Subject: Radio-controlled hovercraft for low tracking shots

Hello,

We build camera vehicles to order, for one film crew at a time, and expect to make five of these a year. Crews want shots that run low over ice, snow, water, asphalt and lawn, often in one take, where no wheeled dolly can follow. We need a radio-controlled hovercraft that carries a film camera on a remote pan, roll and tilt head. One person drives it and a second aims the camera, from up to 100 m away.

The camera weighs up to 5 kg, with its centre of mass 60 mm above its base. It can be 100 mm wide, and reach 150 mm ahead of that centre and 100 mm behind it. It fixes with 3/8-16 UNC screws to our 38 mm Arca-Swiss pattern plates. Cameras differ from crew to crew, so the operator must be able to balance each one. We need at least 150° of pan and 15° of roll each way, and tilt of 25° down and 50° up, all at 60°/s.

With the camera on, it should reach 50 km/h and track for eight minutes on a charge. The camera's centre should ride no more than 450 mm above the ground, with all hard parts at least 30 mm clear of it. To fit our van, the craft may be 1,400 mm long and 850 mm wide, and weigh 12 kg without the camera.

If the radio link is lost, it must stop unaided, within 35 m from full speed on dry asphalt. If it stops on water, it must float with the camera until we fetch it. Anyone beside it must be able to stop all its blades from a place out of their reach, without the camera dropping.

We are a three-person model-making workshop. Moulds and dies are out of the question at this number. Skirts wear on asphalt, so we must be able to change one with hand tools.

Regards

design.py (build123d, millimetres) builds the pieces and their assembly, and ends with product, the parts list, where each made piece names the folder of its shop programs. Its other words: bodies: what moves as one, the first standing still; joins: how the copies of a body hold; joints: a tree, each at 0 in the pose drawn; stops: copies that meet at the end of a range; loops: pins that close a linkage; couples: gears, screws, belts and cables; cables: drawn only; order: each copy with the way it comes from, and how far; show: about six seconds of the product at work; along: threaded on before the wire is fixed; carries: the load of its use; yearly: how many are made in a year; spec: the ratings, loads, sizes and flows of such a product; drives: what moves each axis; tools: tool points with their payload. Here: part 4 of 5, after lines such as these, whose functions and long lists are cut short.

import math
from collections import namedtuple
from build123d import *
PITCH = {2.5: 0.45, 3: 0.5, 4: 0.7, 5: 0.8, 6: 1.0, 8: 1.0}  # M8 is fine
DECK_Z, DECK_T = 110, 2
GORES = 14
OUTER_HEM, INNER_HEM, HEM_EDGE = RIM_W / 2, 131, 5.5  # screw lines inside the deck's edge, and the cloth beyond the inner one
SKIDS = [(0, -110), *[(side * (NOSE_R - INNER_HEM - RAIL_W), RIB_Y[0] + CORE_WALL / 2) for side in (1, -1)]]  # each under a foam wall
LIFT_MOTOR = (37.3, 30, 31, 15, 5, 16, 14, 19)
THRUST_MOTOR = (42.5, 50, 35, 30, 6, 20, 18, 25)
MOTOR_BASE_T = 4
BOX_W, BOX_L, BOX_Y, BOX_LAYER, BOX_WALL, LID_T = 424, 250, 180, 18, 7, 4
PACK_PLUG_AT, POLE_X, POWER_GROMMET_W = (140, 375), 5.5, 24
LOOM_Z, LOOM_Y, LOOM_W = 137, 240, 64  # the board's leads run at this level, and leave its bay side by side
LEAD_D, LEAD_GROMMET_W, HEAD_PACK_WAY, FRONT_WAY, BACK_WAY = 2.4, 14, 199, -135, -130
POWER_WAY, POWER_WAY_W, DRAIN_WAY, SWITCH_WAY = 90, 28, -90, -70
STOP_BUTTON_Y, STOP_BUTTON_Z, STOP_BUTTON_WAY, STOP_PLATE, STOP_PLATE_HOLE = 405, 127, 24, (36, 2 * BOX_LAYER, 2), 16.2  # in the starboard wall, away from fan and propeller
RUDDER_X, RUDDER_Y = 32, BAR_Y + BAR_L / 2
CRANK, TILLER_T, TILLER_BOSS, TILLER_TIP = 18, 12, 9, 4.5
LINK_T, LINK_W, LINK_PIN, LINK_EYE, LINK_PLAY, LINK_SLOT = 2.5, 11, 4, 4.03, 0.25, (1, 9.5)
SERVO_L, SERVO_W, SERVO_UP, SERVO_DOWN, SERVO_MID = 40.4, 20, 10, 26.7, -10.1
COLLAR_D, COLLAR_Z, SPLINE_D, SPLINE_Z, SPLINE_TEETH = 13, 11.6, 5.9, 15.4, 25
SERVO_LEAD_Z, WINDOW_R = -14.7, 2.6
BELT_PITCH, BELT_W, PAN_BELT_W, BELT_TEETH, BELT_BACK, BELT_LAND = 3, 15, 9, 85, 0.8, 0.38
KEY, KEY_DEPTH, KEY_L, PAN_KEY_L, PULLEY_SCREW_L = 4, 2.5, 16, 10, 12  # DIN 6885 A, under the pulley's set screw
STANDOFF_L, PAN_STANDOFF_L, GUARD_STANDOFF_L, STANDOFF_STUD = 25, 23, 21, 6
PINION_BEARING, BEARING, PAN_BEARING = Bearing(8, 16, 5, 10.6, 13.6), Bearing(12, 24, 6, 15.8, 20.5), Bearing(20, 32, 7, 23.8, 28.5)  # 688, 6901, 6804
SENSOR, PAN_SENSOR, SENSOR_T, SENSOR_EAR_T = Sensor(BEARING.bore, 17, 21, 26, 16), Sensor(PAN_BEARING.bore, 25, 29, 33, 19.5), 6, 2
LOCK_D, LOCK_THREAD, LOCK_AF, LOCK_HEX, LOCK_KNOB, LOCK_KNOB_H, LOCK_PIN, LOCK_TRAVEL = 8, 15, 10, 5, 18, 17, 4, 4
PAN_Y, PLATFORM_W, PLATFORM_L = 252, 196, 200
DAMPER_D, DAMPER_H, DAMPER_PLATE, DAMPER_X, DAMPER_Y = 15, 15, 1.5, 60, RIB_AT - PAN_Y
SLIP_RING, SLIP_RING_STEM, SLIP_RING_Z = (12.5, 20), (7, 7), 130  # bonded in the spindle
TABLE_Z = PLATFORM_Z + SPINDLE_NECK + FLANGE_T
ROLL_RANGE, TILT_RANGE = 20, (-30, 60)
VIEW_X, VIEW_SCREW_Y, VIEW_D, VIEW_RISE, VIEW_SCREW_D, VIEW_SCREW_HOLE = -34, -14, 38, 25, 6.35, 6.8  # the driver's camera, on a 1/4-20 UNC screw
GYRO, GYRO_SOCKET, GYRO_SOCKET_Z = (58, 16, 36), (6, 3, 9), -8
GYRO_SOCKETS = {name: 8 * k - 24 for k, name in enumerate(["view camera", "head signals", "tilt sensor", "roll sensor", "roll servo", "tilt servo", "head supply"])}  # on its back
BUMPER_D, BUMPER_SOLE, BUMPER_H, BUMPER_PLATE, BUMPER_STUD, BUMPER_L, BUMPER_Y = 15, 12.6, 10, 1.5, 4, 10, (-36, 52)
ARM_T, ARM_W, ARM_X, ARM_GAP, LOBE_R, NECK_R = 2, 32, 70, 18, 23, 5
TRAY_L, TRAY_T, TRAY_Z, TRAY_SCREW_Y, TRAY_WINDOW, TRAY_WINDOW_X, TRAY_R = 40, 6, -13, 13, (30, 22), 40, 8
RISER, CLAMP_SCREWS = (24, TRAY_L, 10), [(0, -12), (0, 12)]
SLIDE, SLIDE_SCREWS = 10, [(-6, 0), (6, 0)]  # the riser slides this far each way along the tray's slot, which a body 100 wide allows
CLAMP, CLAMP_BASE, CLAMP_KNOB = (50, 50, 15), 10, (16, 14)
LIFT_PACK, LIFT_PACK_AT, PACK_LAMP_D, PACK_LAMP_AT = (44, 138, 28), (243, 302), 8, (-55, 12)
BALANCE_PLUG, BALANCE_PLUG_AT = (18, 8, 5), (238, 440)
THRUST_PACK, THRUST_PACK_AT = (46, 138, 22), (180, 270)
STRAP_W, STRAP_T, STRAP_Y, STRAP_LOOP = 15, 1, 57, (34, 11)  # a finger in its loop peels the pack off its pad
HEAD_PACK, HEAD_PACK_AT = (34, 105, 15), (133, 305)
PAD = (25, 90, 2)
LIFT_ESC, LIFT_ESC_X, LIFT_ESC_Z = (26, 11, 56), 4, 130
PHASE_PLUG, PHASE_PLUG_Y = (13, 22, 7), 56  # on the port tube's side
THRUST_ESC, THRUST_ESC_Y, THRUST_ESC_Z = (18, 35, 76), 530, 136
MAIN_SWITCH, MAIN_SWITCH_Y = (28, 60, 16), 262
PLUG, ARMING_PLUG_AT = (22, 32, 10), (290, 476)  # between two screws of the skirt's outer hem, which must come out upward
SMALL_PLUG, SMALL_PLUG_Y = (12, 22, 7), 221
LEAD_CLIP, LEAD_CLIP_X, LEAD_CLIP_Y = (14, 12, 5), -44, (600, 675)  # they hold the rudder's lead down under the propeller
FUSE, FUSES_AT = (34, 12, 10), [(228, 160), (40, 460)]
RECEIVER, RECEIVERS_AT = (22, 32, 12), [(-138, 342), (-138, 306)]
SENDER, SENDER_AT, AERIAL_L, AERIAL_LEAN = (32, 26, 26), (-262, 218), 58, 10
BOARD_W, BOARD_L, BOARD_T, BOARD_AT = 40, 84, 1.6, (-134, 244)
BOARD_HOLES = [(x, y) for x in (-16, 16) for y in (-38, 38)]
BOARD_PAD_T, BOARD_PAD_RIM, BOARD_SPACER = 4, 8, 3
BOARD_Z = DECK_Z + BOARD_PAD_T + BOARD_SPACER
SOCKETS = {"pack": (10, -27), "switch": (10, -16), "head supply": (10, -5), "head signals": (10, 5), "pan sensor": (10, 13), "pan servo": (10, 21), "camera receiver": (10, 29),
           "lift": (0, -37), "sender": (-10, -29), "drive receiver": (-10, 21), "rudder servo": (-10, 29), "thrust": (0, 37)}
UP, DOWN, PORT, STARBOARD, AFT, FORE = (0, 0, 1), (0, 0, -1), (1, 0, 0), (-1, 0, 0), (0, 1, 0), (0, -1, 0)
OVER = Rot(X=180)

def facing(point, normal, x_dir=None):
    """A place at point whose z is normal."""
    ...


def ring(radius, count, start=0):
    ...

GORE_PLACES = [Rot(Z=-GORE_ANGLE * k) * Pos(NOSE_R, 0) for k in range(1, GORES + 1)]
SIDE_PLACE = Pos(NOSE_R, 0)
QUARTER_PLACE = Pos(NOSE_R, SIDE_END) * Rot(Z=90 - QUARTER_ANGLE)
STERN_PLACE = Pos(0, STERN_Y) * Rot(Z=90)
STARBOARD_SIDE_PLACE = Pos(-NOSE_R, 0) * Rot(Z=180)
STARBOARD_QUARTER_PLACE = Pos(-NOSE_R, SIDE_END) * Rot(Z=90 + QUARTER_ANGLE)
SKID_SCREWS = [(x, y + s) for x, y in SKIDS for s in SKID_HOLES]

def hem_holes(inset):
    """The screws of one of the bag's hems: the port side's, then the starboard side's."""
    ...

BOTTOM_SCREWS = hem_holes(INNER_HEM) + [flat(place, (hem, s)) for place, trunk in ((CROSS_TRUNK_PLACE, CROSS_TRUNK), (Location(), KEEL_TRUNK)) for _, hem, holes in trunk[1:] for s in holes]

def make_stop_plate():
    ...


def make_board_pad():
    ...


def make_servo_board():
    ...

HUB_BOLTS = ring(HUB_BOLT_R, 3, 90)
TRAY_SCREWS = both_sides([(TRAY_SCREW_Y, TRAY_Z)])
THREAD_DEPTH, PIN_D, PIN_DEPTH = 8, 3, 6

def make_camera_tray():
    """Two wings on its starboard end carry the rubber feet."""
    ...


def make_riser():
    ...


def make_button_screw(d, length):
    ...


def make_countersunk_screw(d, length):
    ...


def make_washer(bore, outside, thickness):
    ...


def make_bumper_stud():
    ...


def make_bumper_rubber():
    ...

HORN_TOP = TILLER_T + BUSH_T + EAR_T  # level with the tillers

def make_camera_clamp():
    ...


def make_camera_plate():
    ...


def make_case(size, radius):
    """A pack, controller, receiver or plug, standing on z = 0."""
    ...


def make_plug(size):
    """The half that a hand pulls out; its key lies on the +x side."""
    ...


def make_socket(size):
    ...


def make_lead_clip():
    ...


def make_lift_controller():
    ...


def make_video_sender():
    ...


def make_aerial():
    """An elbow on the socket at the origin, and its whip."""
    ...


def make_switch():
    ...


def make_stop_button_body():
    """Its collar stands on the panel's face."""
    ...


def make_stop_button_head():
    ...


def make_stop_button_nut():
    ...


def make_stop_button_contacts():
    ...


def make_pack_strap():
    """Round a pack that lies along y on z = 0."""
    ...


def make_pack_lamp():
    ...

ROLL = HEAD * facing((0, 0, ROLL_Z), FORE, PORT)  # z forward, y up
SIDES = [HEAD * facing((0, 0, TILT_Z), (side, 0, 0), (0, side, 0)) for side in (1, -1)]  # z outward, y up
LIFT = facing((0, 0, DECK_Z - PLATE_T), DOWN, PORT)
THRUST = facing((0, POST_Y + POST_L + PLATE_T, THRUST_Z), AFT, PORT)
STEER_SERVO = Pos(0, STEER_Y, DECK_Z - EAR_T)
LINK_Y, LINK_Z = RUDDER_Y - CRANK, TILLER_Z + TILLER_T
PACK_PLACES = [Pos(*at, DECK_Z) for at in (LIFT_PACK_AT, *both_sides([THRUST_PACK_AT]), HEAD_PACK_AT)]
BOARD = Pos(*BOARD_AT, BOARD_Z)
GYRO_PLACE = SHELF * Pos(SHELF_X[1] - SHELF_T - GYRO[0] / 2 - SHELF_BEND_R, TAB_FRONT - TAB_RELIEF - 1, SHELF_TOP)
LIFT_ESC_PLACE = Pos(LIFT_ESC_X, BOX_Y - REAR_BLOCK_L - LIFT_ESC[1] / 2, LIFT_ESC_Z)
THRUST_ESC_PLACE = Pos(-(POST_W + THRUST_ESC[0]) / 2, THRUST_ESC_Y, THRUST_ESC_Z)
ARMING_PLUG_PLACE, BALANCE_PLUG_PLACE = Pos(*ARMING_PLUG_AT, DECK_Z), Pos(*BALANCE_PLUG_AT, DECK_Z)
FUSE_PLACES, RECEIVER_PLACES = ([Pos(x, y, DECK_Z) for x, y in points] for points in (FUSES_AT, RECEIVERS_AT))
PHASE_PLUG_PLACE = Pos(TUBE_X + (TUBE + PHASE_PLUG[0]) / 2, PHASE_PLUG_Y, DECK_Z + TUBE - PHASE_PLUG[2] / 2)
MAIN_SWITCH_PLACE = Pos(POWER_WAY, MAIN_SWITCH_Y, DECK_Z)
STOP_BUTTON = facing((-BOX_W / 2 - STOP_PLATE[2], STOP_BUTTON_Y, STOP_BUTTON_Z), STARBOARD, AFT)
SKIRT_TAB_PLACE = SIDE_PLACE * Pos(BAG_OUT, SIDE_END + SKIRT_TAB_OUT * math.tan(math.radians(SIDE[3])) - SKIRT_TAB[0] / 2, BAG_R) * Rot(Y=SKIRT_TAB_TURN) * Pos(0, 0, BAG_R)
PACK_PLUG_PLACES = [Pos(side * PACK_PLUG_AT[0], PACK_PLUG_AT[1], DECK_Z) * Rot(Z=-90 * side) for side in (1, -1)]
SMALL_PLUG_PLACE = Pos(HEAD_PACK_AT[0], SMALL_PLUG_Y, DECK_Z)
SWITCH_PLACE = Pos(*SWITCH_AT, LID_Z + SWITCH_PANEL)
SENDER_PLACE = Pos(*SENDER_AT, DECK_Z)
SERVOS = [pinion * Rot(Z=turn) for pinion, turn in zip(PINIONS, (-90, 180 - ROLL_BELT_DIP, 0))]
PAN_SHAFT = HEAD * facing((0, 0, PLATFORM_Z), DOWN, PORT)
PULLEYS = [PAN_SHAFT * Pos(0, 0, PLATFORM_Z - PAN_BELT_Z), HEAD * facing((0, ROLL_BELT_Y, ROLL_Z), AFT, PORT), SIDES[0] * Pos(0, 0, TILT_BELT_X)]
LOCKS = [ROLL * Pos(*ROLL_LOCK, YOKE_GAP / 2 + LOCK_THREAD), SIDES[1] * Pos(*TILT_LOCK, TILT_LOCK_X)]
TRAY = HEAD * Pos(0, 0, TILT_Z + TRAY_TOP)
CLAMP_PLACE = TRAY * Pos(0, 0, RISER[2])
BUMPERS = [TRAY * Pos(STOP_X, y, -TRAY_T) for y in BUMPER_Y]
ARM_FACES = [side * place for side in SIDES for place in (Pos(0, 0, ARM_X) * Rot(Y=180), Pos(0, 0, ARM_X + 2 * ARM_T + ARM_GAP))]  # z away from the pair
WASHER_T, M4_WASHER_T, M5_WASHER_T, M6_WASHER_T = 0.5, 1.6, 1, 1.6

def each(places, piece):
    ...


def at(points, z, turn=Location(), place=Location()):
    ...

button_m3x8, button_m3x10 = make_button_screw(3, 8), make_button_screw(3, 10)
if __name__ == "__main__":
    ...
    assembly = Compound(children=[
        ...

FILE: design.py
        *each([place for face in ARM_FACES for place in at(HUB_BOLTS, 0, place=face)], button_m3x8),  # Hub screw
        TRAY * Pos(0, 0, -TRAY_T) * make_camera_tray(),  # Camera tray-1
        *each([place for side in SIDES for place in at(TRAY_SCREWS, ARM_X + ARM_T, place=side)], button_m3x10),  # Tray screw
        *each(BUMPERS, make_bumper_stud()),  # Bumper stud
        *each(BUMPERS, make_bumper_rubber()),  # Bumper rubber
        TRAY * make_riser(),  # Riser-1
        *each(at(SLIDE_SCREWS, -TRAY_T - M5_WASHER_T, place=TRAY), make_washer(5.3, 10, M5_WASHER_T)),  # Slide washer
        *each(at(SLIDE_SCREWS, -TRAY_T - M5_WASHER_T, OVER, TRAY), make_button_screw(5, 12)),  # Slide screw
        CLAMP_PLACE * make_camera_clamp(),  # Camera clamp-1
        *each(at(CLAMP_SCREWS, CLAMP_BASE - 0.03, place=CLAMP_PLACE), make_countersunk_screw(6, 16)),  # Clamp screw
        CLAMP_PLACE * Pos(0, 0, CLAMP_BASE) * make_camera_plate(),  # Camera plate-1
        *each(PACK_PLACES, make_case(PAD, 0.4)),  # Pack pad
        PACK_PLACES[0] * Pos(0, 0, PAD[2]) * make_case(LIFT_PACK, 4),  # Lift pack-1
        PACK_PLACES[0] * facing((LIFT_PACK[0] / 2, PACK_LAMP_AT[0], PAD[2] + PACK_LAMP_AT[1]), PORT) * make_pack_lamp(),  # Pack lamp-1
        BALANCE_PLUG_PLACE * make_case(BALANCE_PLUG, 0.5),  # Balance plug-1
        *each([place * Pos(0, 0, PAD[2]) for place in PACK_PLACES[1:3]], make_case(THRUST_PACK, 3)),  # Thrust pack
        *each([place * Pos(0, STRAP_Y, PAD[2]) for place in PACK_PLACES[1:3]], make_pack_strap()),  # Pack strap
        PACK_PLACES[3] * Pos(0, 0, PAD[2]) * make_case(HEAD_PACK, 3),  # Head pack-1
        LIFT_ESC_PLACE * make_lift_controller(),  # Lift controller-1
        PHASE_PLUG_PLACE * make_case(PHASE_PLUG, 1),  # Phase plug-1
        THRUST_ESC_PLACE * make_case(THRUST_ESC, 2),  # Thrust controller-1
        ARMING_PLUG_PLACE * make_socket(PLUG),  # Arming socket-1
        ARMING_PLUG_PLACE * make_plug(PLUG),  # Arming plug-1
        MAIN_SWITCH_PLACE * make_case(MAIN_SWITCH, 1),  # Main switch-1
        facing((-BOX_W / 2, STOP_BUTTON_Y, DECK_Z + BOX_LAYER), STARBOARD, FORE) * make_stop_plate(),  # Stop plate-1
        STOP_BUTTON * make_stop_button_body(),  # Stop button-1
        STOP_BUTTON * make_stop_button_head(),  # Stop button head-1
        STOP_BUTTON * make_stop_button_nut(),  # Stop button nut-1
        STOP_BUTTON * make_stop_button_contacts(),  # Stop button contacts-1
        *each(PACK_PLUG_PLACES, make_socket(PLUG)),  # Thrust pack socket
        *each(PACK_PLUG_PLACES, make_plug(PLUG)),  # Thrust pack plug
        SMALL_PLUG_PLACE * make_socket(SMALL_PLUG),  # Head pack socket-1
        SMALL_PLUG_PLACE * make_plug(SMALL_PLUG),  # Head pack plug-1
        *each(at([(LEAD_CLIP_X, y) for y in LEAD_CLIP_Y], DECK_Z), make_lead_clip()),  # Lead clip
        FUSE_PLACES[0] * make_case(FUSE, 3),  # Lift fuse-1
        FUSE_PLACES[1] * make_case(FUSE, 3),  # Thrust fuse-1
        *each(RECEIVER_PLACES, make_case(RECEIVER, 1.5)),  # Receiver
        SENDER_PLACE * make_video_sender(),  # Video sender-1
        SENDER_PLACE * Pos(-SENDER[0] / 2 - 4, -6, 6) * make_aerial(),  # Aerial-1
        SWITCH_PLACE * make_switch(),  # Switch-1
        Pos(*BOARD_AT, DECK_Z) * make_board_pad(),  # Board pad-1
        *each(at(BOARD_HOLES, -BOARD_SPACER, place=BOARD), make_washer(3.2, 6, BOARD_SPACER)),  # Board spacer
        BOARD * make_servo_board(),  # Servo board-1
        *each(at(BOARD_HOLES, BOARD_T, place=BOARD), button_m3x8),  # Board screw
    ])


# ======== The product


def made(name, material, finish, **more):
    return {name: {"folder": name.lower().replace(" ", "_"), "material": material, "finish": finish, **more}}


def bought(name, sold_as, finish=None, material=None, grams=None, **more):
    given = {"finish": finish, "material": material, "grams": grams}
    return {name: {"bought": sold_as, **{key: value for key, value in given.items() if value}, **more}}


def thread(d, start, end, male=False, pitch=None):
    return {"male": male, "d": d, "pitch": pitch or PITCH[d], "from": start, "to": end}


def motor(name, sold_as, sizes, grams):
    _, length, _, _, shaft_d, stud, _, cross = sizes
    holes = [thread(3, (x, y, 0), (x, y, MOTOR_BASE_T)) for x, y in ring(cross / 2, 4, 45)]
    return (bought(f"{name} base", sold_as, "black anodised", "aluminium 7075", grams[0], threads=holes)
            | bought(f"{name} windings", sold_as, "copper", "copper on silicon steel", grams[1])
            | bought(f"{name} bell", sold_as, "dark grey anodised", "aluminium and steel", grams[2], threads=[thread(shaft_d, (0, 0, length), (0, 0, length + stud), True)]))


def servo(name, sold_as, finish, material, grams):
    return (bought(name, sold_as, finish, material, grams)
            | bought(f"{name} output", sold_as, "steel", "steel", 1.2, threads=[thread(3, (0, 0, SPLINE_Z), (0, 0, SPLINE_Z - 5))]))


def standoff(name, length, grams, stud=0):
    foot = thread(3, (0, 0, 0), (0, 0, -stud), True) if stud else thread(3, (0, 0, 0), (0, 0, THREAD_DEPTH))
    sold_as = f"male-female hexagon standoff M3 x {length} + {stud}" if stud else f"female-female hexagon standoff M3 x {length}"
    return bought(name, f"{sold_as}, 5.5 across flats", BRIGHT, "aluminium", grams, threads=[foot, thread(3, (0, 0, length), (0, 0, length - THREAD_DEPTH))])


def belt_drive(names, width, bearing, key_length, grams):
    """Pinion, pulley, belt and key."""
    pinion, pulley, belt, key = names
    return (bought(pinion, f"timing pulley GT3 3M, 16 teeth, {width} mm belt, 25-tooth servo spline, counterbore 8", BLACK_METAL, "aluminium 6061", grams[0])
            | bought(pulley, f"timing pulley GT3 3M, 64 teeth, {width} mm belt, bore {bearing.bore} with keyway 4", BLACK_METAL, "aluminium 6061", grams[1],
                     threads=[thread(4, (bearing.bore / 2 + 2, 0, 0), (26, 0, 0))])
            | bought(belt, f"timing belt GT3, round-tooth 3 mm, {width} wide, endless, 255 long, 85 teeth", "black rubber", "rubber", grams[2])
            | bought(key, f"parallel key DIN6885 A 4 x 4 x {key_length}", STEEL, "stainless steel 304", grams[3]))


def angle_sensor(name, sensor, grams):
    sold_as = f"through-shaft Hall angle encoder, 360 deg, 14 bit, 5 V, digital PWM output, bore {sensor.bore}, sealed"
    return bought(name, sold_as, "black plastic", "PBT-GF30", grams[0]) | bought(f"{name} rotor", sold_as, "white plastic", "PBT-GF30", grams[1])


def n(name, *numbers):
    """Copies by number."""
    return [f"{name}-{k}" for k in numbers]


def span(name, first, last):
    return n(name, *range(first, last + 1))


BLACK, BLACK_METAL, BRIGHT, NYLON_CLOTH, STEEL = "#2e2f32 paint", "black anodised", "aluminium", "#33373d fabric", "stainless steel"
PLY, ALLOY, SHEET_ALLOY, SHAFT_ALLOY = "plywood", "aluminium 6061-T6", "aluminium 5052-H32", "aluminium 7075-T6"
BUFFER = "rubber buffer mount 15 x 15 M4, stud 10 mm and tapped hole"
BUMPER = "rubber foot with stud 15 x 10, M4 x 10, 9 kg"
PLUNGER = "index plunger M8x1, pin 4, travel 4, with rest position"
CAPSULE = "capsule slip ring 12.5 x 20, 12 ways of 2 A, gold contacts, stem 7 with drive flat"
STOP_SWITCH = "emergency stop button 16 mm, 30 mm head, twist release, 2 NC"
WHITE_PACK = "lithium polymer battery pack 6S 22.2 V 2.3 Ah 40C, with protection board, thermistor and charge lamp"
PANELS = ["Port side panel-1", *span("Bow gore", 1, GORES), "Starboard side panel-1", "Starboard quarter panel-1", "Stern panel-1", "Port quarter panel-1"]

PIECES = [
    *[made(name, PLY, BLACK) for name in ("Deck", "Rim", "Bottom", "Rail", "Lower box frame", "Upper box frame", "Lid", "Coaming", "Hatch", "Lower pack frame", "Upper pack frame", "Pack lid",
                                          "Wall frame", "Wall skin", "Roof lining", "Roof frame", "Roof skin", "Upper rudder bar", "Rudder blade")],
    *[made(name, "spruce", "spruce") for name in ("Hard point", "Stern beam")],
    *[made(name, "spruce", BLACK) for name in ("Front block", "Rear block", "Motor post", "Brace")],
    *[made(name, "foam", "black foam") for name in ("Hatch gasket", "Power grommet", "Lift grommet", "Lead grommet", "Loom grommet", "Pack gasket", "Pack grommet")],
    *[made(name, "foam", "#3a3835 foam") for name in ("Bow core", "Main core")],
    *[made(name, "fabric", NYLON_CLOTH) for name in ("Bow gore", "Bow web", "Port side panel", "Starboard side panel", "Port quarter panel", "Starboard quarter panel", "Stern panel",
                                                    "Cross trunk", "Keel trunk")],
    *[made(name, ALLOY, BRIGHT) for name in ("Outer strip", "Inner strip", "Bow strip", "Bridge tube", "Lift plate", "Rudder stock", "Tiller", "Bearer", "Pan housing",
                                             "Pan bearing sleeve", "Bearing sleeve", "Pedestal", "Cheek", "Roll collar", "Pulley collar", "Pinion steady", "Belt guard", "Lock spacer", "Arm spacer",
                                             "Board pad")],
    *[made(name, ALLOY, BLACK_METAL) for name in ("Thrust plate", "Lower rudder bar", "Servo tongue", "Platform", "Front yoke", "Rear yoke", "Stop block", "Arm plate", "Camera tray",
                                                  "Riser", "Stop plate")],
    *[made(name, SHAFT_ALLOY, "clear anodised") for name in ("Pan spindle", "Roll shaft", "Drive stub", "Sensor stub")],
    made("Pinion journal", SHAFT_ALLOY, BRIGHT),
    made("Duct", SHEET_ALLOY, BLACK_METAL),
    made("Turntable", SHEET_ALLOY, "dark grey anodised"),
    made("Shelf", SHEET_ALLOY, BRIGHT),
    made("Skid", "HDPE", "black plastic"),
    made("Roll pad", "rubber NR", "black rubber"),
    made("Steering link", "acetal (POM)", "black plastic"),
    made("Servo board", "FR4", "green"),
    made("Torque arm", "PA12", "black plastic"),
    bought("Skid screw", "WOOD 3x12", STEEL),
    bought("Outer hem screw", "ISO10642 M3x22", "#2e2f32 paint"),
    bought("Hatch screw", "ISO10642 M4x12", "#2e2f32 paint"),
    *[bought(name, f"TAPPING 2.9x{length}", STEEL) for name, length in (("Inner hem screw", 9.5), ("Tongue front screw", 19), ("Bar screw", 19), ("Thrust plate screw", 19), ("Bridge screw", 22))],
    *[bought(name, f"ISO7380 M3x{length}", STEEL) for name, length in (("Lift motor screw", 6), ("Shelf screw", 5), ("Blade screw", 8), ("Roll shaft screw", 8), ("Servo screw", 8),
                                                                      ("Standoff screw", 8), ("Stop screw", 8), ("Board screw", 8), ("Tongue rear screw", 8), ("Hub screw", 8), ("Cheek screw", 10),
                                                                      ("Tray screw", 10), ("Steady screw", 10), ("Guard screw", 10), ("Tab screw", 14), ("Lift plate screw", 14))],
    *[bought(name, size, STEEL) for name, size in (("Sensor screw", "ISO7380 M2.5x8"), ("Platform screw", "ISO7380 M4x10"), ("Snubber screw", "ISO7380 M4x30"), ("Arm screw", "ISO7380 M5x10"),
                                                   ("Clamp screw", "ISO10642 M6x16"), ("Slide screw", "ISO7380 M5x12"), ("Slide washer", "ISO7089 M5"), ("Lock nut", "ISO4035 M8x1"),
                                                   ("Thrust motor screw", "ISO10642 M3x6"), ("Housing screw", "ISO10642 M3x8"), ("Pedestal screw", "ISO10642 M4x16"), ("Spline screw", "ISO4762 M3x6"),
                                                   ("Tiller screw", "ISO4026 M4x8"), ("Pulley screw", "ISO4026 M4x12"), ("Rotor nut", "ISO7040 M5"), ("Propeller nut", "ISO7040 M6"),
                                                   ("Propeller washer", "ISO7089 M6"), ("Rotor washer", "ISO7089 M5"), ("Servo washer", "ISO7089 M3"), ("Cheek pin", "ISO2338 3x8"))],
    bought("View camera screw", "button head socket screw 1/4-20 UNC x 5/16", STEEL, "stainless steel 304", 3, threads=[thread(VIEW_SCREW_D, (0, 0, 0), (0, 0, -7.9), True, 1.27)]),
    bought("Snubber washer", "large washer M4, 16 x 1.6", STEEL, "stainless steel 304", 2.3),
    bought("Snubber spacer", "round spacer M4 x 20, bore 4.3, outside 8, aluminium", BRIGHT, "aluminium", 1.9),
    bought("Arm washer", "large washer ISO7093 M5, 15 x 1", STEEL, "stainless steel 304", 1.2),
    bought("Link pin", "shoulder screw 4 x 3, M3", STEEL, "stainless steel 304", 1.2, threads=[thread(3, (0, 0, 0), (0, 0, -4), True)]),
    standoff("Servo standoff", STANDOFF_L, 1.5),
    standoff("Pan standoff", PAN_STANDOFF_L, 1.6, STANDOFF_STUD),
    standoff("Guard standoff", GUARD_STANDOFF_L, 1.5, STANDOFF_STUD),
    bought("Insert", "screw-in insert nut M4 x 10 for wood, self-cutting outer thread 8 x 2.5", "zinc", "zinc alloy", 0.7, threads=[thread(4, (0, 0, -10), (0, 0, -3)), thread(8, (0, 0, 0), (0, 0, -10), True, -2.5)]),
    bought("Dowel", "wood dowel 6 x 25, beech, fluted", "beech", "beech", 0.47),
    bought("Board spacer", "round spacer M3 x 3, bore 3.2, outside 6, nylon", "white plastic", "PA6", 0.07),
    bought("Tube sleeve", "round spacer M3 x 10, bore 3.2, outside 5, aluminium", BRIGHT, "aluminium", 0.3),
    bought("Lead clip", "self-adhesive cable clip for a 2.5 mm lead", "black plastic", "PA6", 0.4),
    bought("Rudder bush", "flanged plain bush 8 x 10 x 7.5, flange 15, plastic", "dark grey plastic", "filled pa6 with solid lubricant", 0.45),
    *[bought(f"{name} {ring}", f"BEARING {size}") for name, size in (("Pan bearing", 6804), ("Bearing", 6901), ("Pinion bearing", 688)) for ring in ("outer", "inner")],
    bought("Pan shaft circlip", "shaft circlip DIN 471 20 x 1.2, groove 19 x 1.3", STEEL, "stainless steel 420", 1.3),
    bought("Shaft circlip", "shaft circlip DIN 471 12 x 1, groove 11.5 x 1.1", STEEL, "stainless steel 420", 0.5),
    bought("Bore circlip", "bore circlip DIN 472 24 x 1.2, groove 25.2 x 1.3", STEEL, "stainless steel 420", 1.4),
    bought("Damper foot", BUFFER, "zinc steel", "zinc steel", 2.9, threads=[thread(4, (0, 0, 0), (0, 0, -10), True)]),
    bought("Damper rubber", BUFFER, "black", "rubber, 55 shore a", 2.4),
    bought("Damper cap", BUFFER, "zinc steel", "zinc steel", 2.3, threads=[thread(4, (0, 0, DAMPER_H), (0, 0, DAMPER_H - 4))]),
    bought("Bumper stud", BUMPER, "zinc steel", "zinc steel", 2.4, threads=[thread(BUMPER_STUD, (0, 0, 0), (0, 0, BUMPER_L), True)]),
    bought("Bumper rubber", BUMPER, "black", "rubber", 1.5),
    bought("Lock body", PLUNGER, "zinc steel", "zinc steel", 6, threads=[thread(LOCK_D, (0, 0, -1), (0, 0, -LOCK_THREAD), True)]),
    bought("Lock plunger", PLUNGER, "black plastic", "steel pin, blackened, with a pa6 knob", 6),
    bought("Camera clamp", "Arca-Swiss quick-release clamp, 50 long, with screw knob", BLACK_METAL, "aluminium", 74),
    bought("Camera plate", "Arca-Swiss sliding plate 100 x 38, with two captive 3/8-16 UNC screws and end stops", BLACK_METAL, "aluminium", 72),
    bought("Slip ring", CAPSULE, "black plastic", "ABS", 6),
    bought("Slip ring rotor", CAPSULE, "black plastic", "ABS", 2),
    motor("Lift motor", "brushless outrunner motor 3115, 900 KV, shaft 5", LIFT_MOTOR, (16, 47.9, 50.2)),
    motor("Thrust motor", "brushless outrunner motor 4250, 900 KV, 22 V 1400 W, shaft 6", THRUST_MOTOR, (26, 100, 84)),
    bought("Lift rotor", "propeller 9.5 x 5, two blades, bore 5, to 20,000 rpm", "#9a5226 plastic", "PA6-GF30", 18),
    bought("Propeller", "pusher propeller 9 x 7, two blades, bore 6, to 21,000 rpm", "black plastic", "PA6-GF30", 22),
    servo("Rudder servo", "hobby servo standard 65 g, digital, sealed, 270 deg, 3.2 N m at 7.4 V", "black plastic", "PA6-GF30", 63.8),
    servo("Head servo", "hobby servo standard 80 g, brushless, aluminium case, sealed, turns on and on, 5 N m at 7.4 V", BLACK_METAL, "aluminium and steel", 78.8),
    bought("Servo horn", "servo arm, 25-tooth spline, 18 mm, tapped M3", BLACK_METAL, "aluminium", 2, threads=[thread(3, (0, CRANK, HORN_TOP), (0, CRANK, COLLAR_Z + 0.5))]),
    belt_drive(("Pan pinion", "Pan pulley", "Pan belt", "Pan key"), PAN_BELT_W, PAN_BEARING, PAN_KEY_L, (4, 46, 5, 1.2)),
    belt_drive(("Pinion", "Pulley", "Belt", "Key"), BELT_W, BEARING, KEY_L, (6, 62, 8.3, 1.9)),
    angle_sensor("Pan angle sensor", PAN_SENSOR, (7, 2)),
    angle_sensor("Angle sensor", SENSOR, (5, 1)),
    bought("View camera", "driver's video camera 5 V 1 W, with foot", "#3a3a48 plastic", "ABS", 38, threads=[thread(VIEW_SCREW_D, (0, 0, 0), (0, 0, 8), pitch=1.27)]),
    bought("Head controller", "three-axis servo gimbal controller with gyro, sealed, 7.4 V 8 A", "#55364a anodised", "aluminium", 36),
    bought("Pack pad", "hook-and-loop pad 25 x 90, self-adhesive", "black", "PA6", 2),
    bought("Pack strap", "hook-and-loop battery strap 15 wide, with pull loop", "#c8202c fabric", "PA6", 2),
    bought("Corner pad", "self-adhesive cork pad 1 mm, cut to size", "#c9b29c", "cork", 1),
    bought("Hatch grip", "self-adhesive finger grip, with a tether", "black plastic", "ABS", 3),
    bought("Skirt tab", "webbing tab 9 x 32", "#e8201c fabric", "PA6", 0.3),
    bought("Lift pack", WHITE_PACK, "white plastic", "lithium polymer", 354),
    bought("Pack lamp", WHITE_PACK, "#ff2a1a plastic", "PC", 0.2),
    bought("Balance plug", "balance plug JST XH, 7 ways", "white plastic", "PA6", 0.5),
    bought("Thrust pack", "lithium polymer battery pack 3S 11.1 V 4 Ah 40C, with protection board and thermistor", "#23283a plastic", "lithium polymer", 300),
    bought("Head pack", "lithium polymer battery pack 2S 7.4 V 2.2 Ah 25C, with protection board and thermistor", "#23283a plastic", "lithium polymer", 112),
    bought("Lift controller", "brushless speed controller 50 A, 26 V, splash-proof, with motor brake", "#d8cc50 plastic", "potted electronics", 38),
    bought("Thrust controller", "brushless speed controller 100 A, 26 V, splash-proof", "black plastic", "potted electronics", 92),
    bought("Phase plug", "keyed three-pole motor connector, 60 A, in a heat-shrink sleeve", "#62e030 plastic", "PA6", 4),
    bought("Main switch", "solid-state main switch 26 V 120 A for two packs, with ideal diodes, current limit, stop loop and voltage output, potted", BLACK_METAL, "potted electronics", 48),
    bought("Stop button", STOP_SWITCH, "#e8c020 plastic", "PA6", 5, threads=[thread(16, (0, 0, -9.5), (0, 0, -0.5), True, 1)]),
    bought("Stop button head", STOP_SWITCH, "#c8202c plastic", "PA6", 6),
    bought("Stop button nut", STOP_SWITCH, "black plastic", "PA6", 1.5, threads=[thread(16, (0, 0, -5.9), (0, 0, -2), pitch=1)]),
    bought("Stop button contacts", STOP_SWITCH, "black plastic", "PA6", 5),
    *[bought(name, "keyed two-pole connector EC5, plug and socket, 120 A", "#2a3fa0 plastic", "PA6", 7) for name in ("Arming socket", "Arming plug", "Thrust pack socket", "Thrust pack plug")],
    *[bought(name, "keyed two-pole connector EC2, plug and socket, 20 A", "#2a3fa0 plastic", "PA6", 1.5) for name in ("Head pack socket", "Head pack plug")],
    bought("Lift fuse", "in-line fuse holder with 50 A fuse, 32 V", "#e8b040 plastic", "PA6", 9),
    bought("Thrust fuse", "in-line fuse holder with 100 A fuse, 32 V", "#e8b040 plastic", "PA6", 9),
    bought("Receiver", "radio control receiver 2.4 GHz, 8 channels, 5 V, sealed, with failsafe and pack voltage telemetry", "black plastic", "ABS", 10),
    bought("Video sender", "video transmitter 5.8 GHz, 7.4 V 2 W", "#b9bcc4 plastic", "aluminium", 28),
    bought("Aerial", "video transmitter 5.8 GHz, 7.4 V 2 W", "black plastic", "ABS", 6),
    bought("Switch", "SWITCH rocker"),
]


def of_axis(k, *names):
    """The copies that belong to head axis k: pan has sizes of its own, which roll and tilt do not share."""
    return [f"Pan {name.lower()}-1" if k == 1 else f"{name}-{k - 1}" for name in names]


# By axis: pan, roll, tilt, and the rudder's servo
EAR_WASHERS = {1: n("Servo washer", 1), 2: n("Servo washer", 2, 11, 12, 13), 3: span("Servo washer", 3, 6), 4: span("Servo washer", 7, 10)}
EAR_SCREWS = {1: n("Servo screw", 1), 2: n("Servo screw", 2) + span("Tab screw", 1, 3), 3: span("Servo screw", 3, 6), 4: span("Servo screw", 7, 10)}
STEADY_COPIES = {1: "Pinion steady-1", 2: "Pinion steady-2", 3: "Belt guard-1"}
STEADY_STANDOFFS = {1: span("Pan standoff", 1, 3), 2: span("Servo standoff", 5, 7), 3: span("Guard standoff", 1, 4)}
STEADY_WASHERS = {1: span("Servo washer", 14, 16), 2: span("Servo washer", 17, 19), 3: span("Servo washer", 20, 23)}
STEADY_SCREWS = {1: span("Steady screw", 1, 3), 2: span("Steady screw", 4, 6), 3: span("Guard screw", 1, 4)}


def pinion_body(k):
    return [f"Head servo output-{k}", *of_axis(k, "Pinion"), f"Spline screw-{k}", f"Pinion journal-{k}", f"Pinion bearing inner-{k}"]


def rudder_body(k):
    return [f"{name}-{k}" for name in ("Rudder stock", "Rudder blade", "Tiller", "Tiller screw", "Link pin")] + span("Blade screw", 3 * k - 2, 3 * k)


def carried_drive(k):
    """What the link ahead of the roll or the tilt axis carries of its drive."""
    return [f"Head servo-{k}", *of_axis(k, "Belt", "Angle sensor"), *n("Sensor screw", 2 * k - 1, 2 * k), *n("Bearing outer", 2 * k - 3, 2 * k - 2), *EAR_WASHERS[k], *EAR_SCREWS[k],
            STEADY_COPIES[k], f"Pinion bearing outer-{k}", *STEADY_STANDOFFS[k], *STEADY_WASHERS[k], *STEADY_SCREWS[k]]


def driven_end(k):
    """What turns with head axis k."""
    return [*of_axis(k, "Pulley", "Key", "Angle sensor rotor"), f"Pulley screw-{k}", *(n("Pan bearing inner", 1, 2) if k == 1 else n("Bearing inner", 2 * k - 3, 2 * k - 2))]


BODIES = {
    "hull": ["Deck-1"],
    "fan": ["Lift motor bell-1", "Lift rotor-1", "Rotor washer-1", "Rotor nut-1"],
    "propeller": ["Thrust motor bell-1", "Propeller-1", "Propeller washer-1", "Propeller nut-1"],
    "horn": ["Rudder servo output-1", "Servo horn-1", "Spline screw-4", "Link pin-3"],
    "link": ["Steering link-1"],
    "port rudder": rudder_body(1),
    "starboard rudder": rudder_body(2),
    "pan pinion": pinion_body(1),
    "turret": ["Pan spindle-1", "Slip ring-1", "Pan shaft circlip-1", "Turntable-1", *n("Roll pad", 1, 2), "Pedestal-1", *span("Pedestal screw", 1, 4), "Bearing sleeve-1", "Bore circlip-1",
               *driven_end(1), *carried_drive(2)],
    "roll pinion": pinion_body(2),
    "yoke": ["Roll shaft-1", *span("Roll shaft screw", 1, 4), "Shaft circlip-1", "Roll collar-1", "Front yoke-1", "Rear yoke-1", *n("Cheek", 1, 2), *span("Cheek screw", 1, 8), *span("Cheek pin", 1, 4),
             "Stop block-1", *span("Stop screw", 1, 4), *n("Lock body", 1, 2), "Lock nut-1", "Lock spacer-1",
             "Shelf-1", *n("Shelf screw", 1, 2), "View camera-1", "View camera screw-1", "Head controller-1", *driven_end(2), *carried_drive(3)],
    "tilt pinion": pinion_body(3),
    "roll plunger": ["Lock plunger-1"],
    "tilt plunger": ["Lock plunger-2"],
    "cradle": ["Drive stub-1", "Sensor stub-1", "Pulley collar-1", *span("Arm plate", 1, 4), *span("Arm spacer", 1, 8), *span("Arm washer", 1, 16), *span("Arm screw", 1, 16),
               *span("Hub screw", 1, 12), "Camera tray-1", *span("Tray screw", 1, 4), *n("Bumper stud", 1, 2), *n("Bumper rubber", 1, 2),
               "Riser-1", *n("Slide washer", 1, 2), *n("Slide screw", 1, 2), "Camera clamp-1", *n("Clamp screw", 1, 2), "Camera plate-1", *driven_end(3)],
}


def joined(how, copies, base):
    return [[copy, base, how] for copy in copies]


JOINS = [
    *joined("glue", ["Rim-1", "Bow core-1", "Main core-1", *n("Hard point", 1, 2), "Stern beam-1", "Duct-1", "Front block-1", "Rear block-1", "Lower box frame-1", "Motor post-1",
                     *n("Brace", 1, 2), *n("Wall frame", 1, 2), "Board pad-1", "Lower pack frame-1"], "Deck-1"),
    *joined("glue", n("Dowel", 1, 3), "Front block-1"), *joined("glue", n("Dowel", 2, 4), "Rear block-1"), *joined("glue", n("Dowel", 1, 3), "Hard point-1"),
    *joined("glue", n("Dowel", 2, 4), "Hard point-2"), *joined("glue", span("Dowel", 5, 10), "Stern beam-1"), *joined("glue", n("Dowel", 11, 12), "Rim-1"),

    *joined("glue", ["Bow core-1", "Main core-1", "Rail-1"], "Bottom-1"),
    *joined("glue", ["Bow core-1", "Main core-1"], "Duct-1"),
    *joined("sew", ["Port side panel-1", "Starboard side panel-1", "Keel trunk-1"], "Cross trunk-1"), ["Keel trunk-1", "Stern panel-1", "sew"],
    ["Skirt tab-1", "Port side panel-1", "sew"],
    *[[f"Bow web-{k}", f"Bow gore-{k}", "sew"] for k in range(1, GORES + 1)],
    *[[panel, before, "sew"] for panel, before in zip(PANELS, PANELS[-1:] + PANELS)],
    *joined("glue", ["Lower box frame-1", "Lid-1", "Stop plate-1", *n("Hatch gasket", 1, 2), *span("Lead grommet", 1, 4), "Loom grommet-1"], "Upper box frame-1"),
    *joined("glue", ["Stop plate-1", *span("Power grommet", 1, 3), "Lift grommet-1"], "Lower box frame-1"), ["Coaming-1", "Lid-1", "glue"],
    *joined("glue", ["Lower pack frame-1", "Pack gasket-1", "Pack grommet-1"], "Upper pack frame-1"),
    *joined("glue", [*n("Brace", 1, 2), *n("Dowel", 5, 6, 19, 20)], "Motor post-1"),
    *[join for k in (1, 2) for join in joined("glue", [*n("Wall skin", 2 * k - 1, 2 * k), "Upper rudder bar-1", "Roof lining-1", *n("Dowel", *range(8 + k, 19, 2))], f"Wall frame-{k}")],
    *joined("glue", ["Roof lining-1", "Roof skin-1", "Upper rudder bar-1", *span("Dowel", 13, 16)], "Roof frame-1"),
    *joined("glue", n("Dowel", 17, 18), "Upper rudder bar-1"), ["Dowel-7", "Brace-1", "glue"], ["Dowel-8", "Brace-2", "glue"], ["Dowel-19", "Brace-1", "glue"], ["Dowel-20", "Brace-2", "glue"],
    *joined("press", n("Rudder bush", 1, 2), "Lower rudder bar-1"), *joined("glue", n("Rudder bush", 3, 4), "Upper rudder bar-1"),
    *joined("glue", [*span("Pack pad", 1, 4), *n("Receiver", 1, 2), "Video sender-1", "Arming socket-1", *n("Thrust pack socket", 1, 2), "Head pack socket-1",
                     "Main switch-1", "Balance plug-1", "Lift fuse-1", "Thrust fuse-1", *n("Lead clip", 1, 2)], "Deck-1"),
    ["Lift controller-1", "Rear block-1", "glue"], ["Thrust controller-1", "Motor post-1", "glue"], ["Head controller-1", "Shelf-1", "glue"],
    ["Pack lamp-1", "Lift pack-1", "glue"], ["Phase plug-1", "Bridge tube-1", "glue"], ["Corner pad-1", "Platform-1", "glue"], ["Hatch grip-1", "Hatch-2", "glue"], *joined("glue", n("Roll pad", 1, 2), "Turntable-1"),
    *[[pack, pad, "glue"] for pack, pad in zip(["Lift pack-1", *n("Thrust pack", 1, 2), "Head pack-1"], span("Pack pad", 1, 4))],
    *[[f"Pack strap-{k}", f"Thrust pack-{k}", "tie"] for k in (1, 2)],
    ["Switch-1", "Lid-1", "snap"], ["Camera plate-1", "Camera clamp-1", "clamp"],
    *joined("press", n("Pan bearing outer", 1, 2), "Pan housing-1"), *joined("press", n("Bearing outer", 1, 2), "Pedestal-1"),
    # Bonded with epoxy, which keeps it on the stem; the flat takes the torque
    ["Torque arm-1", "Slip ring rotor-1", "glue"],
    # Bonded with epoxy, which does not craze its ABS case
    ["Slip ring-1", "Pan spindle-1", "glue"],
    # Bonded with retaining compound
    ["Bearing outer-3", "Cheek-1", "glue"], ["Bearing outer-4", "Cheek-2", "glue"],
    *joined("glue", [*n("Pan bearing inner", 1, 2), "Pan angle sensor rotor-1"], "Pan spindle-1"),
    *joined("glue", [*n("Bearing inner", 1, 2), "Angle sensor rotor-1"], "Roll shaft-1"),
    ["Bearing inner-3", "Drive stub-1", "glue"], *joined("glue", ["Bearing inner-4", "Angle sensor rotor-2"], "Sensor stub-1"),
    *[join for k in (1, 2, 3) for join in joined("glue", [*of_axis(k, "Pinion"), f"Pinion bearing inner-{k}"], f"Pinion journal-{k}")],
    *[[f"Pinion bearing outer-{k}", steady, "glue"] for k, steady in STEADY_COPIES.items()],
    *[[f"Cheek pin-{pin}", f"Cheek-{cheek}", "press"] for pin, cheek in ((1, 1), (2, 2), (3, 2), (4, 1))],
    # The circlips are sprung into their grooves with pliers
    ["Pan shaft circlip-1", "Pan spindle-1", "snap"], ["Shaft circlip-1", "Roll shaft-1", "snap"], ["Bore circlip-1", "Pedestal-1", "snap"],
]


def hinge(name, on, moves, point, axis, limits=None):
    return {"name": name, "type": "hinge", "on": on, "moves": moves, "at": tuple(point), "axis": axis, **({"range": limits} if limits else {})}


def drive(joint, fixed, moving, rated, peak, speed):
    return {"joint": joint, "by": [fixed, moving], "rated": rated, "peak": peak, "speed": speed}


HEAD_AXES = ["pan", "roll", "tilt"]
JOINTS = [
    hinge("lift", "hull", "fan", LIFT.position, DOWN),
    hinge("thrust", "hull", "propeller", THRUST.position, AFT),
    hinge("steer", "hull", "horn", STEER_SERVO.position, UP, [-35, 35]),
    hinge("port stock", "hull", "port rudder", (RUDDER_X, RUDDER_Y, DECK_Z), UP),
    hinge("starboard stock", "hull", "starboard rudder", (-RUDDER_X, RUDDER_Y, DECK_Z), UP),
    hinge("link pin", "port rudder", "link", (RUDDER_X, LINK_Y, LINK_Z + LINK_T / 2), UP),
    hinge("pan", "hull", "turret", PAN_SHAFT.position, UP, [-170, 170]),
    hinge("roll", "turret", "yoke", ROLL.position, FORE, [-ROLL_RANGE, ROLL_RANGE]),
    hinge("tilt", "yoke", "cradle", SIDES[0].position, STARBOARD, list(TILT_RANGE)),
    *[hinge(f"{name} servo", on, f"{name} pinion", (place * Pos(0, 0, SPLINE_Z)).position, axis) for name, on, place, axis in zip(HEAD_AXES, ("hull", "turret", "yoke"), SERVOS, (UP, FORE, STARBOARD))],
    # Drawn back, each plunger stays in its rest position.
    *[{"name": f"{name} lock", "type": "slide", "on": "yoke", "moves": f"{name} plunger", "at": tuple(place.position), "axis": axis, "range": [0, LOCK_TRAVEL],
       "holds_by": [f"Lock plunger-{k}", f"Lock body-{k}"]} for k, (name, place, axis) in enumerate(zip(HEAD_AXES[1:], LOCKS, (AFT, PORT)), 1)],
]


def put(copies, way=None, travel=30):
    return {"put": [copies] if isinstance(copies, str) else copies, **({"from": way, "travel": travel} if way else {})}


def group(name, *steps):
    return {"group": name, "steps": list(steps)}


def outward(place, direction=PORT):
    return tuple((place * Pos(*direction)).position - place.position)


def motor_parts(name):
    return [f"{name} {part}-1" for part in ("base", "windings", "bell")]


def rings(k, name="Bearing"):
    return [f"{name} outer-{k}", f"{name} inner-{k}"]


def lock(k):
    return [f"Lock body-{k}", f"Lock plunger-{k}"]


def sensor_steps(k, way):
    return [put(of_axis(k, "Angle sensor", "Angle sensor rotor"), way, 45), put(n("Sensor screw", 2 * k - 1, 2 * k), way, 12)]


def servo_group(k, way):
    """A head servo with its pinion, which goes on from way."""
    return group(f"servo {k}", put([f"Head servo-{k}", f"Head servo output-{k}"]), put(of_axis(k, "Pinion"), way, 10), put(f"Spline screw-{k}", way, 25), put(f"Pinion journal-{k}", way, 10))


def fix_servo(k, way):
    return [put(EAR_WASHERS[k], way, 12), put(EAR_SCREWS[k], way, 14)]


def pulley_steps(k, way):
    return [put(of_axis(k, "Key"), outward(PULLEYS[k - 1]), 5), put(of_axis(k, "Pulley"), way), put(f"Pulley screw-{k}", outward(PULLEYS[k - 1]), 28)]


def belt_steps(k, way, *across):
    """The belt, what lies across it, and then the plate that closes the pinion's end."""
    return [{"put": of_axis(k, "Belt"), "in_place": "wound"}, *across, group(f"steady {k}", put(STEADY_COPIES[k]), put(rings(k, "Pinion bearing"), way, 10)),
            put(f"@steady {k}", way, 12), put(STEADY_WASHERS[k], way, 5), put(STEADY_SCREWS[k], way, 14)]


def arm_steps(face, way):
    """The screws of one arm plate."""
    return [put(span("Hub screw", 3 * face - 2, 3 * face), way, 12), put(span("Arm washer", 4 * face - 3, 4 * face), way, 5), put(span("Arm screw", 4 * face - 3, 4 * face), way, 14)]


PANEL_PLACES = [SIDE_PLACE, *GORE_PLACES, STARBOARD_SIDE_PLACE, STARBOARD_QUARTER_PLACE, STERN_PLACE, QUARTER_PLACE]
HULL_STEPS = [
    put("Deck-1"), put("Rim-1", DOWN), put([*n("Hard point", 1, 2), "Stern beam-1"], DOWN), put(["Bow core-1", "Main core-1"], DOWN, 90), put("Duct-1", UP, 60),
    group("bottom", put("Bottom-1"), put("Rail-1", UP)), put("@bottom", DOWN),
    *[group(f"Bow gore-{k}", put(f"Bow gore-{k}"), put(f"Bow web-{k}", outward(place, AFT), 45)) for k, place in enumerate(GORE_PLACES, 1)],
    group("skirt", put(n("Outer strip", 1, 2)), *[put("@" * ("gore" in panel) + panel, outward(place), 150) for panel, place in zip(PANELS, PANEL_PLACES)],
          put("Cross trunk-1", DOWN, 50), put("Keel trunk-1", DOWN, 50), put("Skirt tab-1", outward(SKIRT_TAB_PLACE, UP), 5)), put("@skirt", DOWN, 110),
    put(span("Outer hem screw", 1, len(hem_holes(OUTER_HEM))), UP), put([*n("Inner strip", 1, 2), "Bow strip-1"], DOWN, 50), put(span("Inner hem screw", 1, len(BOTTOM_SCREWS)), DOWN, 50),
    put(span("Skid", 1, len(SKIDS)), DOWN, 50), put(span("Skid screw", 1, len(SKID_SCREWS)), DOWN, 50), put(span("Dowel", 1, 12), UP),
]
LIFT_STEPS = [
    group("lift unit", put("Lift plate-1"), put(motor_parts("Lift motor"), DOWN), put(span("Lift motor screw", 1, 4), UP), put(n("Bridge tube", 1, 2), UP), put(span("Tube sleeve", 1, 8), UP),
          put(span("Lift plate screw", 1, 4), UP), put("Lift rotor-1", DOWN), put("Rotor washer-1", DOWN), put("Rotor nut-1", DOWN)),
    put("@lift unit", UP, 70), put(span("Bridge screw", 1, 4), UP), put("Phase plug-1", UP, 15), put(["Front block-1", "Rear block-1"], UP),
]
THRUST_STEPS = [
    group("post", put("Motor post-1"), put("Dowel-19", PORT), put("Dowel-20", STARBOARD), put("Brace-1", PORT), put("Brace-2", STARBOARD)), put("@post", UP),
    group("thrust motor", put("Thrust plate-1"), put(motor_parts("Thrust motor"), AFT), put(span("Thrust motor screw", 1, 4), FORE)),
    put("@thrust motor", AFT), put(span("Thrust plate screw", 1, 4), AFT), put("Propeller-1", AFT), put("Propeller washer-1", AFT), put("Propeller nut-1", AFT), put("Thrust controller-1", STARBOARD, 10),
    put(n("Lead clip", 1, 2), UP, 8),
    *[step for k in (1, 2) for step in (group(f"wall {k}", put(f"Wall frame-{k}"), put(f"Wall skin-{2 * k - 1}", PORT), put(f"Wall skin-{2 * k}", STARBOARD)), put(f"@wall {k}", UP))],
    group("lower bar", put("Lower rudder bar-1"), put(n("Rudder bush", 1, 2), UP)), put("@lower bar", DOWN), put(n("Bar screw", 1, 2), DOWN),
    group("steering servo", put("Servo tongue-1"), put(["Rudder servo-1", "Rudder servo output-1"], DOWN), *fix_servo(4, DOWN), put("Servo horn-1", UP), put("Spline screw-4", UP)),
    put("@steering servo", UP, 40), put(n("Tongue front screw", 1, 2) + n("Tongue rear screw", 1, 2), UP),
    *[step for k in (1, 2) for step in (group(f"rudder {k}", put(f"Rudder stock-{k}"), put(f"Tiller-{k}", DOWN, 40), put(f"Tiller screw-{k}", PORT), put(f"Rudder blade-{k}", PORT),
                                              put(span("Blade screw", 3 * k - 2, 3 * k), PORT)), put(f"@rudder {k}", UP))],
    put("Steering link-1", UP, 10), put(span("Link pin", 1, 3), UP, 12), put(span("Dowel", 13, 18), UP),
    group("upper bar", put("Upper rudder bar-1"), put(n("Rudder bush", 3, 4), DOWN)), put("@upper bar", UP),
    put("Roof lining-1", UP), put("Roof frame-1", UP), put("Roof skin-1", UP),
]
BOX_STEPS = [
    put([*span("Power grommet", 1, 3), "Lift grommet-1", "Main switch-1"], UP), put("Lower box frame-1", UP), put([*span("Lead grommet", 1, 4), "Loom grommet-1"], UP), put("Upper box frame-1", UP),
    put("Lower pack frame-1", UP), put("Upper pack frame-1", UP), put("Pack grommet-1", UP),
    put("Lid-1", UP), put("Coaming-1", UP), put(span("Insert", 1, 12), UP), put("Switch-1", UP), put([*n("Hatch gasket", 1, 2), "Pack gasket-1"], UP),
    group("stop button", put("Stop plate-1"), put(["Stop button-1", "Stop button head-1"], STARBOARD), put("Stop button nut-1", PORT), put("Stop button contacts-1", PORT)),
    put("@stop button", STARBOARD, 40),
    put("Board pad-1", UP, 50), put(span("Board spacer", 1, 4), UP, 50), put("Servo board-1", UP, 50), put(span("Board screw", 1, 4), UP, 50),
    put([*span("Pack pad", 1, 4), *n("Receiver", 1, 2), "Lift fuse-1", "Thrust fuse-1"], UP, 50),
    *[put([f"{name} socket-{k}", f"{name} plug-{k}"], UP, 50) for name, k in (("Arming", 1), ("Thrust pack", 1), ("Thrust pack", 2), ("Head pack", 1))],
    put(["Video sender-1", "Aerial-1"], UP), put("Lift controller-1", FORE),
    *[put([f"Damper {part}-{k}" for part in ("foot", "rubber", "cap")], UP) for k in range(1, 5)],
]
HEAD_STEPS = [
    *[servo_group(k, way) for k, way in ((1, DOWN), (2, FORE), (3, PORT))],
    group("port hub", put("Drive stub-1"), put("Arm plate-1", STARBOARD), put(span("Arm spacer", 1, 4), PORT), *arm_steps(1, STARBOARD)),
    group("starboard hub", put("Sensor stub-1"), put("Arm plate-3", PORT), put(span("Arm spacer", 5, 8), STARBOARD), *arm_steps(3, PORT)),
    group("port cheek", put("Cheek-1"), put(rings(3), STARBOARD), put("Cheek pin-1", FORE), put("Cheek pin-4", AFT), put("@servo 3", STARBOARD, 50), *fix_servo(3, STARBOARD), put(STEADY_STANDOFFS[3], PORT)),
    group("starboard cheek", put("Cheek-2"), put(rings(4), PORT), put("Cheek pin-2", FORE), put("Cheek pin-3", AFT)),
    group("pedestal", put("Pedestal-1"), put(rings(2), FORE, 40), put("Bearing sleeve-1", FORE, 35), put(rings(1), FORE), put("Bore circlip-1", FORE)),
    group("table", put("Turntable-1"), put(n("Roll pad", 1, 2), UP), put("@servo 2", AFT, 50), put(STEADY_STANDOFFS[2], FORE, 10), *fix_servo(2, AFT), *belt_steps(2, FORE)),
    group("head", put("Camera tray-1"), put("Riser-1", UP), put(n("Slide washer", 1, 2), DOWN), put(n("Slide screw", 1, 2), DOWN), *[put([f"Bumper stud-{k}", f"Bumper rubber-{k}"], DOWN) for k in (1, 2)],
          put("@port hub", PORT), put(n("Tray screw", 1, 2), PORT), put("@starboard hub", STARBOARD), put(n("Tray screw", 3, 4), STARBOARD),
          put("Arm plate-2", PORT, 40), *arm_steps(2, PORT), put("Arm plate-4", STARBOARD), *arm_steps(4, STARBOARD),
          put("@port cheek", PORT, 40), put("@starboard cheek", STARBOARD), *sensor_steps(3, STARBOARD), put("Lock spacer-1", STARBOARD), put(lock(2), STARBOARD),
          put("Pulley collar-1", PORT), *pulley_steps(3, PORT), *belt_steps(3, PORT),
          put("Front yoke-1", FORE), put(span("Cheek screw", 1, 4), FORE), put("Stop block-1", DOWN), put(n("Stop screw", 1, 2), FORE),
          put("Roll shaft-1", FORE, 90), put(span("Roll shaft screw", 1, 4), FORE),
          put("@pedestal", AFT, 85), put("Shaft circlip-1", AFT, 50), *sensor_steps(2, AFT),
          put("Rear yoke-1", AFT, 35), put(span("Cheek screw", 5, 8) + n("Stop screw", 3, 4), AFT), put("Roll collar-1", AFT, 35), *pulley_steps(2, AFT),
          put("@table", AFT, 100), put("Pan spindle-1", DOWN), put(span("Pedestal screw", 1, 4), DOWN), put(["Slip ring-1", "Slip ring rotor-1"], DOWN, 35),
          group("roll lock", put(lock(1)), put("Lock nut-1", AFT, 10)), put("@roll lock", FORE, 10),
          group("shelf", put("Shelf-1"), put("View camera-1", UP), put("View camera screw-1", DOWN), put("Head controller-1", UP)), put("@shelf", FORE, 50), put(n("Shelf screw", 1, 2), FORE),
          put("Camera clamp-1", UP), put(n("Clamp screw", 1, 2), UP)),
    group("platform", put("Pan housing-1"), put(rings(2, "Pan bearing"), UP, 35), put("Pan bearing sleeve-1", UP), put(rings(1, "Pan bearing"), UP), put("Platform-1", UP), put(span("Housing screw", 1, 6), UP),
          put("Corner pad-1", UP), put(span("Servo standoff", 1, 4), DOWN), put(span("Standoff screw", 1, 4), UP),
          put("@head", UP, 60), put("Pan shaft circlip-1", DOWN), *sensor_steps(1, DOWN), put("@servo 1", DOWN, 50), *fix_servo(1, DOWN), put(STEADY_STANDOFFS[1], DOWN, 10),
          *pulley_steps(1, DOWN), *belt_steps(1, DOWN, put("Torque arm-1", DOWN, 20))),
    put(n("Bearer", 1, 2), UP), put(n("Snubber spacer", 1, 2), UP), put(n("Snubber washer", 1, 2), UP), put(n("Snubber screw", 1, 2), UP, 35),
    put("@platform", UP, 70), put(span("Platform screw", 1, 4), UP, 14), put("Camera plate-1", FORE, 80),
]
LAST_STEPS = [
    *[step for k in (1, 2) for step in (group(f"pack {k}", put(f"Thrust pack-{k}"), put(f"Pack strap-{k}", AFT)), put(f"@pack {k}", UP, 45))],
    put(["Lift pack-1", "Pack lamp-1"], UP, 45), put(["Balance plug-1", "Head pack-1"], UP, 45), put([*n("Hatch", 1, 2), "Pack lid-1"], UP, 10), put(span("Hatch screw", 1, 6), UP, 14), put("Hatch grip-1", UP, 10),
]


def cable(d, colours, *route, spread=PORT, bend=0):
    """Cores side by side along a route of corners; a body's name in the route holds for the corners after it."""
    body, corners = "hull", []
    for item in route:
        if isinstance(item, str):
            body = item
        else:
            corners.append((body, Vector(item)))
    ways = [(b - a).normalized() for (_, a), (_, b) in zip(corners, corners[1:])]
    radius, spread = bend or (3 + len(colours) / 2) * d, Vector(spread)
    stops = [(*corners[0], ways[0], spread)]
    for (body, corner), before, after in zip(corners[1:], ways, ways[1:]):
        angle = before.get_angle(after)
        cut = radius * math.tan(math.radians(angle / 2))
        stops.append((body, corner - before * cut, before, spread))
        spread = spread.rotate(Axis((0, 0, 0), before.cross(after)), angle)
        stops.append((body, corner + after * cut, after, spread))
    stops.append((*corners[-1], ways[-1], spread))
    tidy = lambda v: [round(c, 2) for c in v]
    return [{"d": d, "finish": f"{colour} rubber", "through": [[body, tidy(point + side * d * (k - (len(colours) - 1) / 2)), tidy(way)] for body, point, way, side in stops]}
            for k, colour in enumerate(colours)]


def leaving(point, way, length):
    """Where a lead begins, and its first corner."""
    return Vector(point), Vector(point) + Vector(way) * length


def terminal(size, place, way, length, shift=(0, 0, 0)):
    """Out of a case that stands at place, from the middle of one face; way and shift are in the case's own axes."""
    return leaving((place * Pos(0, 0, size[2] / 2) * Pos(shift) * Pos(*[w * s / 2 for w, s in zip(way, size)])).position, outward(place, way), length)


def socket(name, shift=0):
    return leaving((BOARD * Pos(SOCKETS[name]) * Pos(shift, 0, BOARD_T)).position, UP, LOOM_Z - BOARD_Z - BOARD_T)


def servo_lead(place, length, end=1):
    """Out of the end beside the output, or (end -1) out of the far one."""
    return leaving((place * Pos(SERVO_MID + end * SERVO_L / 2, 0, SERVO_LEAD_Z)).position, outward(place, (end, 0, 0)), length)


def sensor_lead(place, angle, length, sensor=SENSOR):
    rim = place * Rot(Z=angle) * Pos(sensor.case / 2, 0, SENSOR_T / 2)
    return leaving(rim.position, outward(rim), length)


def to_controller(name, length=22):
    return terminal(GYRO, GYRO_PLACE, AFT, length, (GYRO_SOCKETS[name], GYRO_SOCKET[1], GYRO_SOCKET_Z))[::-1]


def main_switch(way, x, z, length):
    return terminal(MAIN_SWITCH, MAIN_SWITCH_PLACE, way, length, (x, 0, z))


def to_slip_ring(name, y):
    """From the board through the grommet, and under the pan pulley to the slip ring's rotor."""
    start, top = socket(name)
    return start, top, (-92, top.Y, LOOM_Z), (-60, PAN_Y + y, DECK_Z + 1.8), (0, PAN_Y + y, DECK_Z + 1.8), (0, PAN_Y + y, SLIP_RING_Z - SLIP_RING_STEM[1])


def from_slip_ring(y, reach):
    """Up the spindle, and out of the pedestal's slot."""
    return "turret", (0, PAN_Y + y, SLIP_RING_Z + SLIP_RING[1]), (0, PAN_Y + y, TABLE_Z + 14), (-reach, PAN_Y + y, TABLE_Z + 14)


RED, DARK, ORANGE, PHASES = ["#c8202c"], ["black"], ["#e07020"], ["#d8c820", "#50c830", "#c8202c"]
BALANCE_COLOURS = ["black", "#3050c0", "#d8c820", "#50c830", "#e07020", "white", "#c8202c"]
LIFT_PACK_PLACE, PORT_PACK_PLACE, STARBOARD_PACK_PLACE, HEAD_PACK_PLACE = [place * Pos(0, 0, PAD[2]) for place in PACK_PLACES]
PLUS, MINUS = (POLE_X, 0, 0), (-POLE_X, 0, 0)  # the poles of a plug or a controller
SWITCH_PINS = [(SWITCH_PLACE * Pos(x, 0, -17)).position for x in (-3.5, 3.5)]
FLOOR_Z, PAIR = DECK_Z + PLUG[2] / 2, LEAD_D / 2  # the level of the heavy leads; how far each lead of a pair lies off its grommet's middle
CABLES = [
    # The white pack: arming plug, fuse, main switch
    *cable(4, RED, *terminal(LIFT_PACK, LIFT_PACK_PLACE, AFT, 47, (8, 0, 10)), (251, 443, FLOOR_Z), (251, 534, FLOOR_Z), *terminal(PLUG, ARMING_PLUG_PLACE, AFT, 42, PLUS)[::-1], bend=15),
    *cable(4, DARK, *terminal(LIFT_PACK, LIFT_PACK_PLACE, AFT, 47, (16, 0, 10)), (259, 443, FLOOR_Z), (259, 524, FLOOR_Z), *terminal(PLUG, ARMING_PLUG_PLACE, AFT, 32, MINUS)[::-1], bend=12),
    *cable(1.2, BALANCE_COLOURS, *terminal(LIFT_PACK, LIFT_PACK_PLACE, AFT, 41, (-5, 0, 10)), *terminal(BALANCE_PLUG, BALANCE_PLUG_PLACE, FORE, 12)[::-1]),
    *cable(4, RED, *terminal(PLUG, ARMING_PLUG_PLACE, FORE, 246, PLUS), *terminal(FUSE, FUSE_PLACES[0], PORT, 27)[::-1], bend=25),
    *cable(4, RED, *terminal(FUSE, FUSE_PLACES[0], STARBOARD, 30), *main_switch(FORE, 3.5, -4, 72)[::-1]),
    *cable(4, DARK, *terminal(PLUG, ARMING_PLUG_PLACE, FORE, 246, MINUS), (262, 171, 114), *main_switch(FORE, 10.5, -4, 61)[::-1], bend=12),
    # Lift: controller and motor. The first two are stiff, and arch forward of all that the head sweeps.
    *cable(4, RED, *main_switch(FORE, -3.5, -4, 84), (118, 136, 114), (146, 86, 219), (115, 76, 254), (68, 75, 254), (42, 76, 198),
           *terminal(LIFT_ESC, LIFT_ESC_PLACE, FORE, 14, (5.5, 0, 24))[::-1], bend=15),
    *cable(4, DARK, *main_switch(FORE, -10.5, -4, 89), (113, 131, 114), (142, 82, 217), (114, 72, 250), (69, 71, 250), (38, 71, 200),
           *terminal(LIFT_ESC, LIFT_ESC_PLACE, FORE, 17, (-4, 0, 24))[::-1], bend=15),
    *cable(3, PHASES, *terminal(LIFT_ESC, LIFT_ESC_PLACE, FORE, 6, (0, 0, -24)), (26, 90, 123), *terminal(PHASE_PLUG, PHASE_PLUG_PLACE, AFT, 10)[::-1], bend=9),
    *cable(3, PHASES, *terminal(PHASE_PLUG, PHASE_PLUG_PLACE, FORE, 6), (34, 20, 105), *leaving((LIFT * Pos(11.5, 0, MOTOR_BASE_T / 2)).position, PORT, 22.5)[::-1], bend=11.5),
    # The two thrust packs in series, each on its own plug with slack leads, to the main switch
    *[core for pack, plug in zip((PORT_PACK_PLACE, STARBOARD_PACK_PLACE), PACK_PLUG_PLACES) for colour, pole in ((RED, PLUS), (DARK, MINUS))
      for core in cable(5, colour, terminal(THRUST_PACK, pack, AFT, 0, (pole[0], 0, -8))[0], *terminal(PLUG, plug, AFT, 24 + math.copysign(1, plug.position.X) * pole[0], (-pole[0], 0, 0))[::-1], bend=16)],
    *cable(5, RED, terminal(PLUG, PACK_PLUG_PLACES[0], FORE, 0, MINUS)[0], terminal(PLUG, PACK_PLUG_PLACES[1], FORE, 0, PLUS)[0]),
    *cable(5, DARK, terminal(PLUG, PACK_PLUG_PLACES[0], FORE, 0, PLUS)[0], *main_switch(AFT, -3.5, -3, 77.5)[::-1], bend=15),
    *cable(5, RED, terminal(PLUG, PACK_PLUG_PLACES[1], FORE, 0, MINUS)[0], *main_switch(AFT, -10.5, -3, 77.5)[::-1], bend=15),
    # Thrust: fuse, controller, motor
    *cable(5, RED, *main_switch(AFT, 10.5, 3.5, 98), (POWER_WAY + POLE_X, 416, FLOOR_Z), (POWER_WAY + POLE_X, FUSES_AT[1][1], FLOOR_Z), terminal(FUSE, FUSE_PLACES[1], PORT, 0)[0]),
    *cable(5, RED, *terminal(FUSE, FUSE_PLACES[1], STARBOARD, 49), *terminal(THRUST_ESC, THRUST_ESC_PLACE, DOWN, 21, PLUS)[::-1]),
